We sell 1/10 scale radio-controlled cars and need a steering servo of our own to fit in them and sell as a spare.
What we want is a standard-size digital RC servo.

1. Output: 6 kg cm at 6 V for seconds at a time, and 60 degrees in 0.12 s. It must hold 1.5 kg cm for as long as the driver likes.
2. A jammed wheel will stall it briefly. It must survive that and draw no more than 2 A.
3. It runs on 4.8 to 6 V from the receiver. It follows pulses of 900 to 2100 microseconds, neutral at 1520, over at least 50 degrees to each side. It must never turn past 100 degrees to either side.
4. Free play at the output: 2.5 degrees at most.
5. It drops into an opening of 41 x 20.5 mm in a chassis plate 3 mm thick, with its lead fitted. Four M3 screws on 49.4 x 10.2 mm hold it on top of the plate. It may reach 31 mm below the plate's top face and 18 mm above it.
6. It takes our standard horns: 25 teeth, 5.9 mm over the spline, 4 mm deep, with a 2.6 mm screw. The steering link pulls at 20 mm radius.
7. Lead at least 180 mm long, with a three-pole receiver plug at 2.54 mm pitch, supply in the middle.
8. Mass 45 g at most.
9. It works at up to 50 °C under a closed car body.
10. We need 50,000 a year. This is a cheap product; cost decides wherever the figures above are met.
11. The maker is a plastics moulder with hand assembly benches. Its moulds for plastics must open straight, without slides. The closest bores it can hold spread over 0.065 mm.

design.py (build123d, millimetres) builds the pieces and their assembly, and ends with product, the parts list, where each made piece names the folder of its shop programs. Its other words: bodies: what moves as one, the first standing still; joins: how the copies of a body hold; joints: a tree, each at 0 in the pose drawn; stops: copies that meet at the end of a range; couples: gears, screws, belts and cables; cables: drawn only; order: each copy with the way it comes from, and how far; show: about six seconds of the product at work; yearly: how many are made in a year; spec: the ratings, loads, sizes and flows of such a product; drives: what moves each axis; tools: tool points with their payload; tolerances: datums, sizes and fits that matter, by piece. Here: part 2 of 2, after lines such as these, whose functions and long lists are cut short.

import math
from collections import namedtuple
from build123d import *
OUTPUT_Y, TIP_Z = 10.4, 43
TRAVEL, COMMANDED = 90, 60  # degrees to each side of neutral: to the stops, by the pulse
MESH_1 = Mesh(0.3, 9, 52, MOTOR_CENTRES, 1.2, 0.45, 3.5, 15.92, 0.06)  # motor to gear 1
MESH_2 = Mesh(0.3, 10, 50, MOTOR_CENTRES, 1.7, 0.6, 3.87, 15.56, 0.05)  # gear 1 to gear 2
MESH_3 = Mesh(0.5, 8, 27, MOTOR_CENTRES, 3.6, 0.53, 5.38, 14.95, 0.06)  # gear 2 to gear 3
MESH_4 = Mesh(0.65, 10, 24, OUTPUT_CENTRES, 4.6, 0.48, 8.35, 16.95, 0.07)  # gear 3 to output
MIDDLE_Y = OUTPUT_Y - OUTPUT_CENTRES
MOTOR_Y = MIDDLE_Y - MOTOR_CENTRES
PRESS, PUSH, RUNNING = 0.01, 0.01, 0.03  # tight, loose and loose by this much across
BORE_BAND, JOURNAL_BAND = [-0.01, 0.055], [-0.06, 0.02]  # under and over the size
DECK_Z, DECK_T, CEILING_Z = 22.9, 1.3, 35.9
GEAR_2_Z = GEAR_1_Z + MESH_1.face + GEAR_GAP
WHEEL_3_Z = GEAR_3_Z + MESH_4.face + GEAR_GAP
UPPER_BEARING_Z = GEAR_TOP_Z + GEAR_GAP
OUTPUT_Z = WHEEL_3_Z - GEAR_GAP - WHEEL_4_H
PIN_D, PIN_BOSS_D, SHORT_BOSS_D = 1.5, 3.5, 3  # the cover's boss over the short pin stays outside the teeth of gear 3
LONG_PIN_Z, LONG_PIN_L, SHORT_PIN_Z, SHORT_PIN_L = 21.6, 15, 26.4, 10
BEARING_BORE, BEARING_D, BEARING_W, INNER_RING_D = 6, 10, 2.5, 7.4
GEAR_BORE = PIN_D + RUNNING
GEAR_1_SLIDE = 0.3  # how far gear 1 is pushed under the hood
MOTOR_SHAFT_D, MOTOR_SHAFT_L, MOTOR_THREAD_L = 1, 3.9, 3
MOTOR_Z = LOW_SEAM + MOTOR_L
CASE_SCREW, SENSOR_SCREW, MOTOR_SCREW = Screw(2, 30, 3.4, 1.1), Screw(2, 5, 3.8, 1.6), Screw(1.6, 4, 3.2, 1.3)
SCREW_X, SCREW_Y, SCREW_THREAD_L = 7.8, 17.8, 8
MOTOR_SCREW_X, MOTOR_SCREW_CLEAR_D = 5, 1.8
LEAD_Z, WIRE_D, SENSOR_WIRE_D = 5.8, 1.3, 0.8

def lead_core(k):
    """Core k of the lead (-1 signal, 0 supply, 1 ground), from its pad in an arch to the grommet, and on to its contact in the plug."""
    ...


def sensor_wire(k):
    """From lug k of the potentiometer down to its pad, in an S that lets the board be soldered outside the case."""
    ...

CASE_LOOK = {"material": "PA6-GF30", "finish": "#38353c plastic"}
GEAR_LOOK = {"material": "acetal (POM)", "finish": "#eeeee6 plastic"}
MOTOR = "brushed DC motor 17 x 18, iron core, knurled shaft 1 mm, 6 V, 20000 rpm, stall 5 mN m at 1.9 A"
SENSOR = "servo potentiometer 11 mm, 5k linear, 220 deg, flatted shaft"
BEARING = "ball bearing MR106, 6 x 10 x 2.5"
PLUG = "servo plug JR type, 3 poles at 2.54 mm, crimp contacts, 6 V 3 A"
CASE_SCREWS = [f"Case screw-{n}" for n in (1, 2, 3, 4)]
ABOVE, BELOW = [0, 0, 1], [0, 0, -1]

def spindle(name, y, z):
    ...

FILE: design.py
def held_round(y, z, d, band):
    """A bore or journal on the centre plane that is held closer than mouldings usually are."""
    return {"at": [0, y, z], "d": d, "size": band}


product = {
    "name": "Standard digital RC servo, 6 kg cm",
    "yearly": 50000,
    "pieces": {
        "Middle case": {"folder": "middle_case", **CASE_LOOK},
        "Top cover": {"folder": "top_cover", **CASE_LOOK},
        "Bottom cover": {"folder": "bottom_cover", **CASE_LOOK},
        "Label": {"folder": "label", "material": "PET", "finish": "#4a464c plastic"},
        "Output gear": {"folder": "output_gear", **GEAR_LOOK},
        "Third gear": {"folder": "third_gear", **GEAR_LOOK},
        "Second gear": {"folder": "second_gear", **GEAR_LOOK},
        "First gear": {"folder": "first_gear", **GEAR_LOOK},
        "Motor pinion": {"folder": "motor_pinion", "material": "brass C360", "finish": "brass"},
        "Control board": {"folder": "control_board", "material": "FR4", "finish": "green plastic"},
        "Foam pad": {"folder": "foam_pad", "material": "foam", "finish": "dark grey foam"},
        "Grommet": {"folder": "grommet", "material": "rubber EPDM", "finish": "black rubber"},
        "Motor can": {"bought": MOTOR, "material": "steel", "finish": "zinc steel", "grams": 16.8,
                      "threads": [{"male": False, "d": MOTOR_SCREW.d, "pitch": 0.35, "from": [x, 0, 0], "to": [x, 0, -MOTOR_THREAD_L]} for x in (-MOTOR_SCREW_X, MOTOR_SCREW_X)]},
        "Motor shaft": {"bought": MOTOR, "material": "steel", "finish": "steel", "grams": 0.14},  # the armature's mass is counted with the can
        "Potentiometer body": {"bought": SENSOR, "material": "PBT", "finish": "black plastic", "grams": 1},
        "Potentiometer shaft": {"bought": SENSOR, "material": "brass", "finish": "brass", "grams": 0.6},
        "Bearing inner ring": {"bought": BEARING, "material": "bearing steel", "finish": "steel", "grams": 0.2},
        "Bearing outer ring": {"bought": BEARING, "material": "bearing steel", "finish": "steel", "grams": 0.4},
        "Long pin": {"bought": "hardened dowel pin 1.5 m6 x 15, steel", "material": "hardened steel", "finish": "steel", "grams": 0.21},
        "Short pin": {"bought": "hardened dowel pin 1.5 m6 x 10, steel, ISO 8734", "material": "hardened steel", "finish": "steel", "grams": 0.14},
        "Case screw": {"bought": "pan head tapping screw 2 x 30, small head, cross recess", "material": "steel", "finish": "blackened steel", "grams": 0.7,
                       "threads": [{"male": True, "d": CASE_SCREW.d, "pitch": -0.6, "from": [0, 0, SCREW_THREAD_L - CASE_SCREW.length], "to": [0, 0, -CASE_SCREW.length]}]},
        "Motor screw": {"bought": "ISO7045 M1.6x4"},  # with a patch of thread lock
        "Sensor screw": {"bought": "pan head tapping screw 2 x 5, blunt end, cross recess", "material": "steel", "finish": "zinc steel", "grams": 0.2,
                         "threads": [{"male": True, "d": SENSOR_SCREW.d, "pitch": -0.6, "from": [0, 0, 0], "to": [0, 0, -SENSOR_SCREW.length]}]},
        "Plug housing": {"bought": PLUG, "material": "PA6", "finish": "black plastic", "grams": 0.25},
        "Plug contact": {"bought": PLUG, "material": "brass", "finish": "gold", "grams": 0.08},
    },
    "bodies": {
        "case": ["Middle case-1"],
        "output": ["Output gear-1", "Bearing outer ring-1", "Bearing inner ring-2", "Potentiometer shaft-1"],
        "third gear": ["Third gear-1"],
        "second gear": ["Second gear-1"],
        "first gear": ["First gear-1"],
        "rotor": ["Motor shaft-1", "Motor pinion-1"],
    },
    # The pins are pressed into the deck and enter the top cover by a push fit, as do the journals in the inner rings.
    # The output gear grips the flats of the potentiometer without play; its ribs slip along them, so the ball bearings take a pull or push on the horn.
    "joins": [
        ["Motor pinion-1", "Motor shaft-1", "press"],
        ["Bearing outer ring-1", "Output gear-1", "press"],
        ["Bearing outer ring-2", "Top cover-1", "press"],
        ["Potentiometer shaft-1", "Output gear-1", "press"],
        ["Long pin-1", "Middle case-1", "press"],
        ["Short pin-1", "Middle case-1", "press"],
        ["Control board-1", "Motor can-1", "solder"],
        ["Foam pad-1", "Bottom cover-1", "glue"],
        ["Label-1", "Top cover-1", "glue"],
    ],
    "joints": [
        {**spindle("output", OUTPUT_Y, UPPER_BEARING_Z), "range": [-TRAVEL, TRAVEL]},
        spindle("third gear", MIDDLE_Y, WHEEL_3_Z),
        spindle("second gear", MOTOR_Y, WHEEL_3_Z),
        spindle("first gear", MIDDLE_Y, GEAR_2_Z),
        spindle("rotor", MOTOR_Y, MOTOR_Z),
    ],
    "stops": [{"joint": "output", "at": end, "between": ["Output gear-1", "Top cover-1"]} for end in (-TRAVEL, TRAVEL)],
    "couples": [
        {"follows": "third gear", "drive": "output", "ratio": -MESH_4.wheel / MESH_4.pinion, "between": ["Third gear-1", "Output gear-1"]},
        {"follows": "second gear", "drive": "third gear", "ratio": -MESH_3.wheel / MESH_3.pinion, "between": ["Second gear-1", "Third gear-1"]},
        {"follows": "first gear", "drive": "second gear", "ratio": -MESH_2.wheel / MESH_2.pinion, "between": ["First gear-1", "Second gear-1"]},
        {"follows": "rotor", "drive": "first gear", "ratio": -MESH_1.wheel / MESH_1.pinion, "between": ["Motor pinion-1", "First gear-1"]},
    ],
    # Lead and bridge leave the motor 4.8 mN m at 1.8 A: x 234 x 0.9 a mesh is 0.74 N m; 20000 rpm / 234 is 513 degrees a second.
    "drives": [{"joint": "output", "by": ["Motor can-1", "Motor shaft-1"], "rated": 0.59, "peak": 0.74, "speed": 500, "brake": False}],
    "tools": [{"on": "Output gear-1", "at": [0, OUTPUT_Y, TIP_Z], "payload_kg": 3}],  # it hangs on the user's horn, 20 mm off the axis
    # Supply rails:
    #   4.8 to 6 V, 1.8 A at stall: from the receiver through the plug and the red and black cores (26 AWG) to J1.
    #   3.3 V, 10 mA: from regulator U2 on the board, for controller U1 and the potentiometer.
    # Motor: H-bridge Q1 to Q4 (12 A), each gate with its own driver (Q5 to Q8) and output of U1; its two tags are soldered into the board.
    # Potentiometer: three wires to the board, the wiper to an analogue input of U1.
    # Command: pulses of 900 to 2100 microseconds on the white core, to an input of U1.
    # U1 is programmed through pad TP1: its program holds neutral and end points, keeps the bridge's dead time and cuts back a lasting stall
    # There is no brake, fan or stop button. The three cores of the lead are one flat ribbon
    "cables": [
        *[{"d": WIRE_D, "finish": f"{colour} plastic", "through": lead_core(k)} for k, colour in ((-1, "white"), (0, "red"), (1, "black"))],
        *[{"d": SENSOR_WIRE_D, "finish": f"{colour} plastic", "through": sensor_wire(k)} for k, colour in ((-1, "green"), (0, "yellow"), (1, "red"))],
    ],
    "order": [
        {"put": ["Middle case-1"]},
        {"put": ["Potentiometer body-1", "Potentiometer shaft-1"], "from": BELOW, "travel": 35},  # with its three wires on; their ends hang out of the case
        {"put": ["Sensor screw-1"], "from": BELOW, "travel": 25},
        {"group": "motor", "steps": [{"put": ["Motor can-1", "Motor shaft-1"]}, {"put": ["Motor pinion-1"], "from": ABOVE, "travel": 6}]},
        {"put": ["@motor"], "from": BELOW, "travel": 28},
        {"put": ["Motor screw-1", "Motor screw-2"], "from": ABOVE, "travel": 15},
        {"put": ["First gear-1"], "path": [[0, GEAR_1_SLIDE, 0], [0, 0, 10]]},
        {"put": ["Long pin-1", "Short pin-1"], "from": ABOVE, "travel": 12},
        {"put": ["Second gear-1"], "from": ABOVE, "travel": 14},
        {"group": "shaft", "steps": [{"put": ["Output gear-1"]}, {"put": ["Bearing inner ring-1", "Bearing outer ring-1"], "from": BELOW, "travel": 6}]},
        {"put": ["@shaft"], "from": ABOVE, "travel": 12},  # a post backs the potentiometer through the open base
        {"put": ["Third gear-1"], "from": ABOVE, "travel": 18},
        {"group": "lid", "steps": [{"put": ["Top cover-1"]}, {"put": ["Bearing inner ring-2", "Bearing outer ring-2"], "from": BELOW, "travel": 16}]},
        {"put": ["@lid"], "from": ABOVE, "travel": 22},
        {"put": ["Control board-1", "Grommet-1"], "from": BELOW, "travel": 8},  # as one, with the lead and the sensor wires soldered on; the motor tags follow
        {"group": "base", "steps": [{"put": ["Bottom cover-1"]}, {"put": ["Foam pad-1"], "from": ABOVE, "travel": 6}]},
        {"put": ["@base"], "from": BELOW, "travel": 8},
        {"put": CASE_SCREWS, "from": BELOW, "travel": 34},
        {"put": ["Label-1"], "from": ABOVE, "travel": 8},
        {"put": ["Plug housing-1", "Plug contact-1", "Plug contact-2", "Plug contact-3"], "from": ABOVE, "travel": 10},  # it comes crimped on the lead
    ],
    "show": [
        {"move": {"output": COMMANDED}, "seconds": 1},
        {"move": {"output": -COMMANDED}, "seconds": 1.5},
        {"move": {"output": TRAVEL}, "seconds": 1.3},
        {"move": {"output": -TRAVEL}, "seconds": 1.5},
        {"move": {"output": 0}, "seconds": 0.8},
    ],
    "tolerances": {
        "Middle case": {"features": [held_round(MIDDLE_Y, DECK_Z, PIN_D - PRESS, BORE_BAND), held_round(MOTOR_Y, SHORT_PIN_Z + PIN_D, PIN_D - PRESS, BORE_BAND),
                                     held_round(OUTPUT_Y, OUTPUT_Z + BEARING_W / 2, BEARING_BORE - PUSH, JOURNAL_BAND)]},
        "Top cover": {"features": [held_round(y, CEILING_Z, PIN_D + PUSH, BORE_BAND) for y in (MIDDLE_Y, MOTOR_Y)]},
        "First gear": {"features": [held_round(0, MESH_1.face, GEAR_BORE, BORE_BAND)]},
        "Second gear": {"features": [held_round(0, WHEEL_3_Z - GEAR_2_Z, GEAR_BORE, BORE_BAND)]},
        "Third gear": {"features": [held_round(0, MESH_4.face, GEAR_BORE, BORE_BAND)]},
        "Output gear": {"features": [held_round(0, UPPER_BEARING_Z + BEARING_W / 2 - OUTPUT_Z, BEARING_BORE - PUSH, JOURNAL_BAND)]},
    },
    "spec": {"grams": 40, "volts": 6, "watts": 11, "loads": [{"joint": "output", "newton_metres": 0.74}]},
}
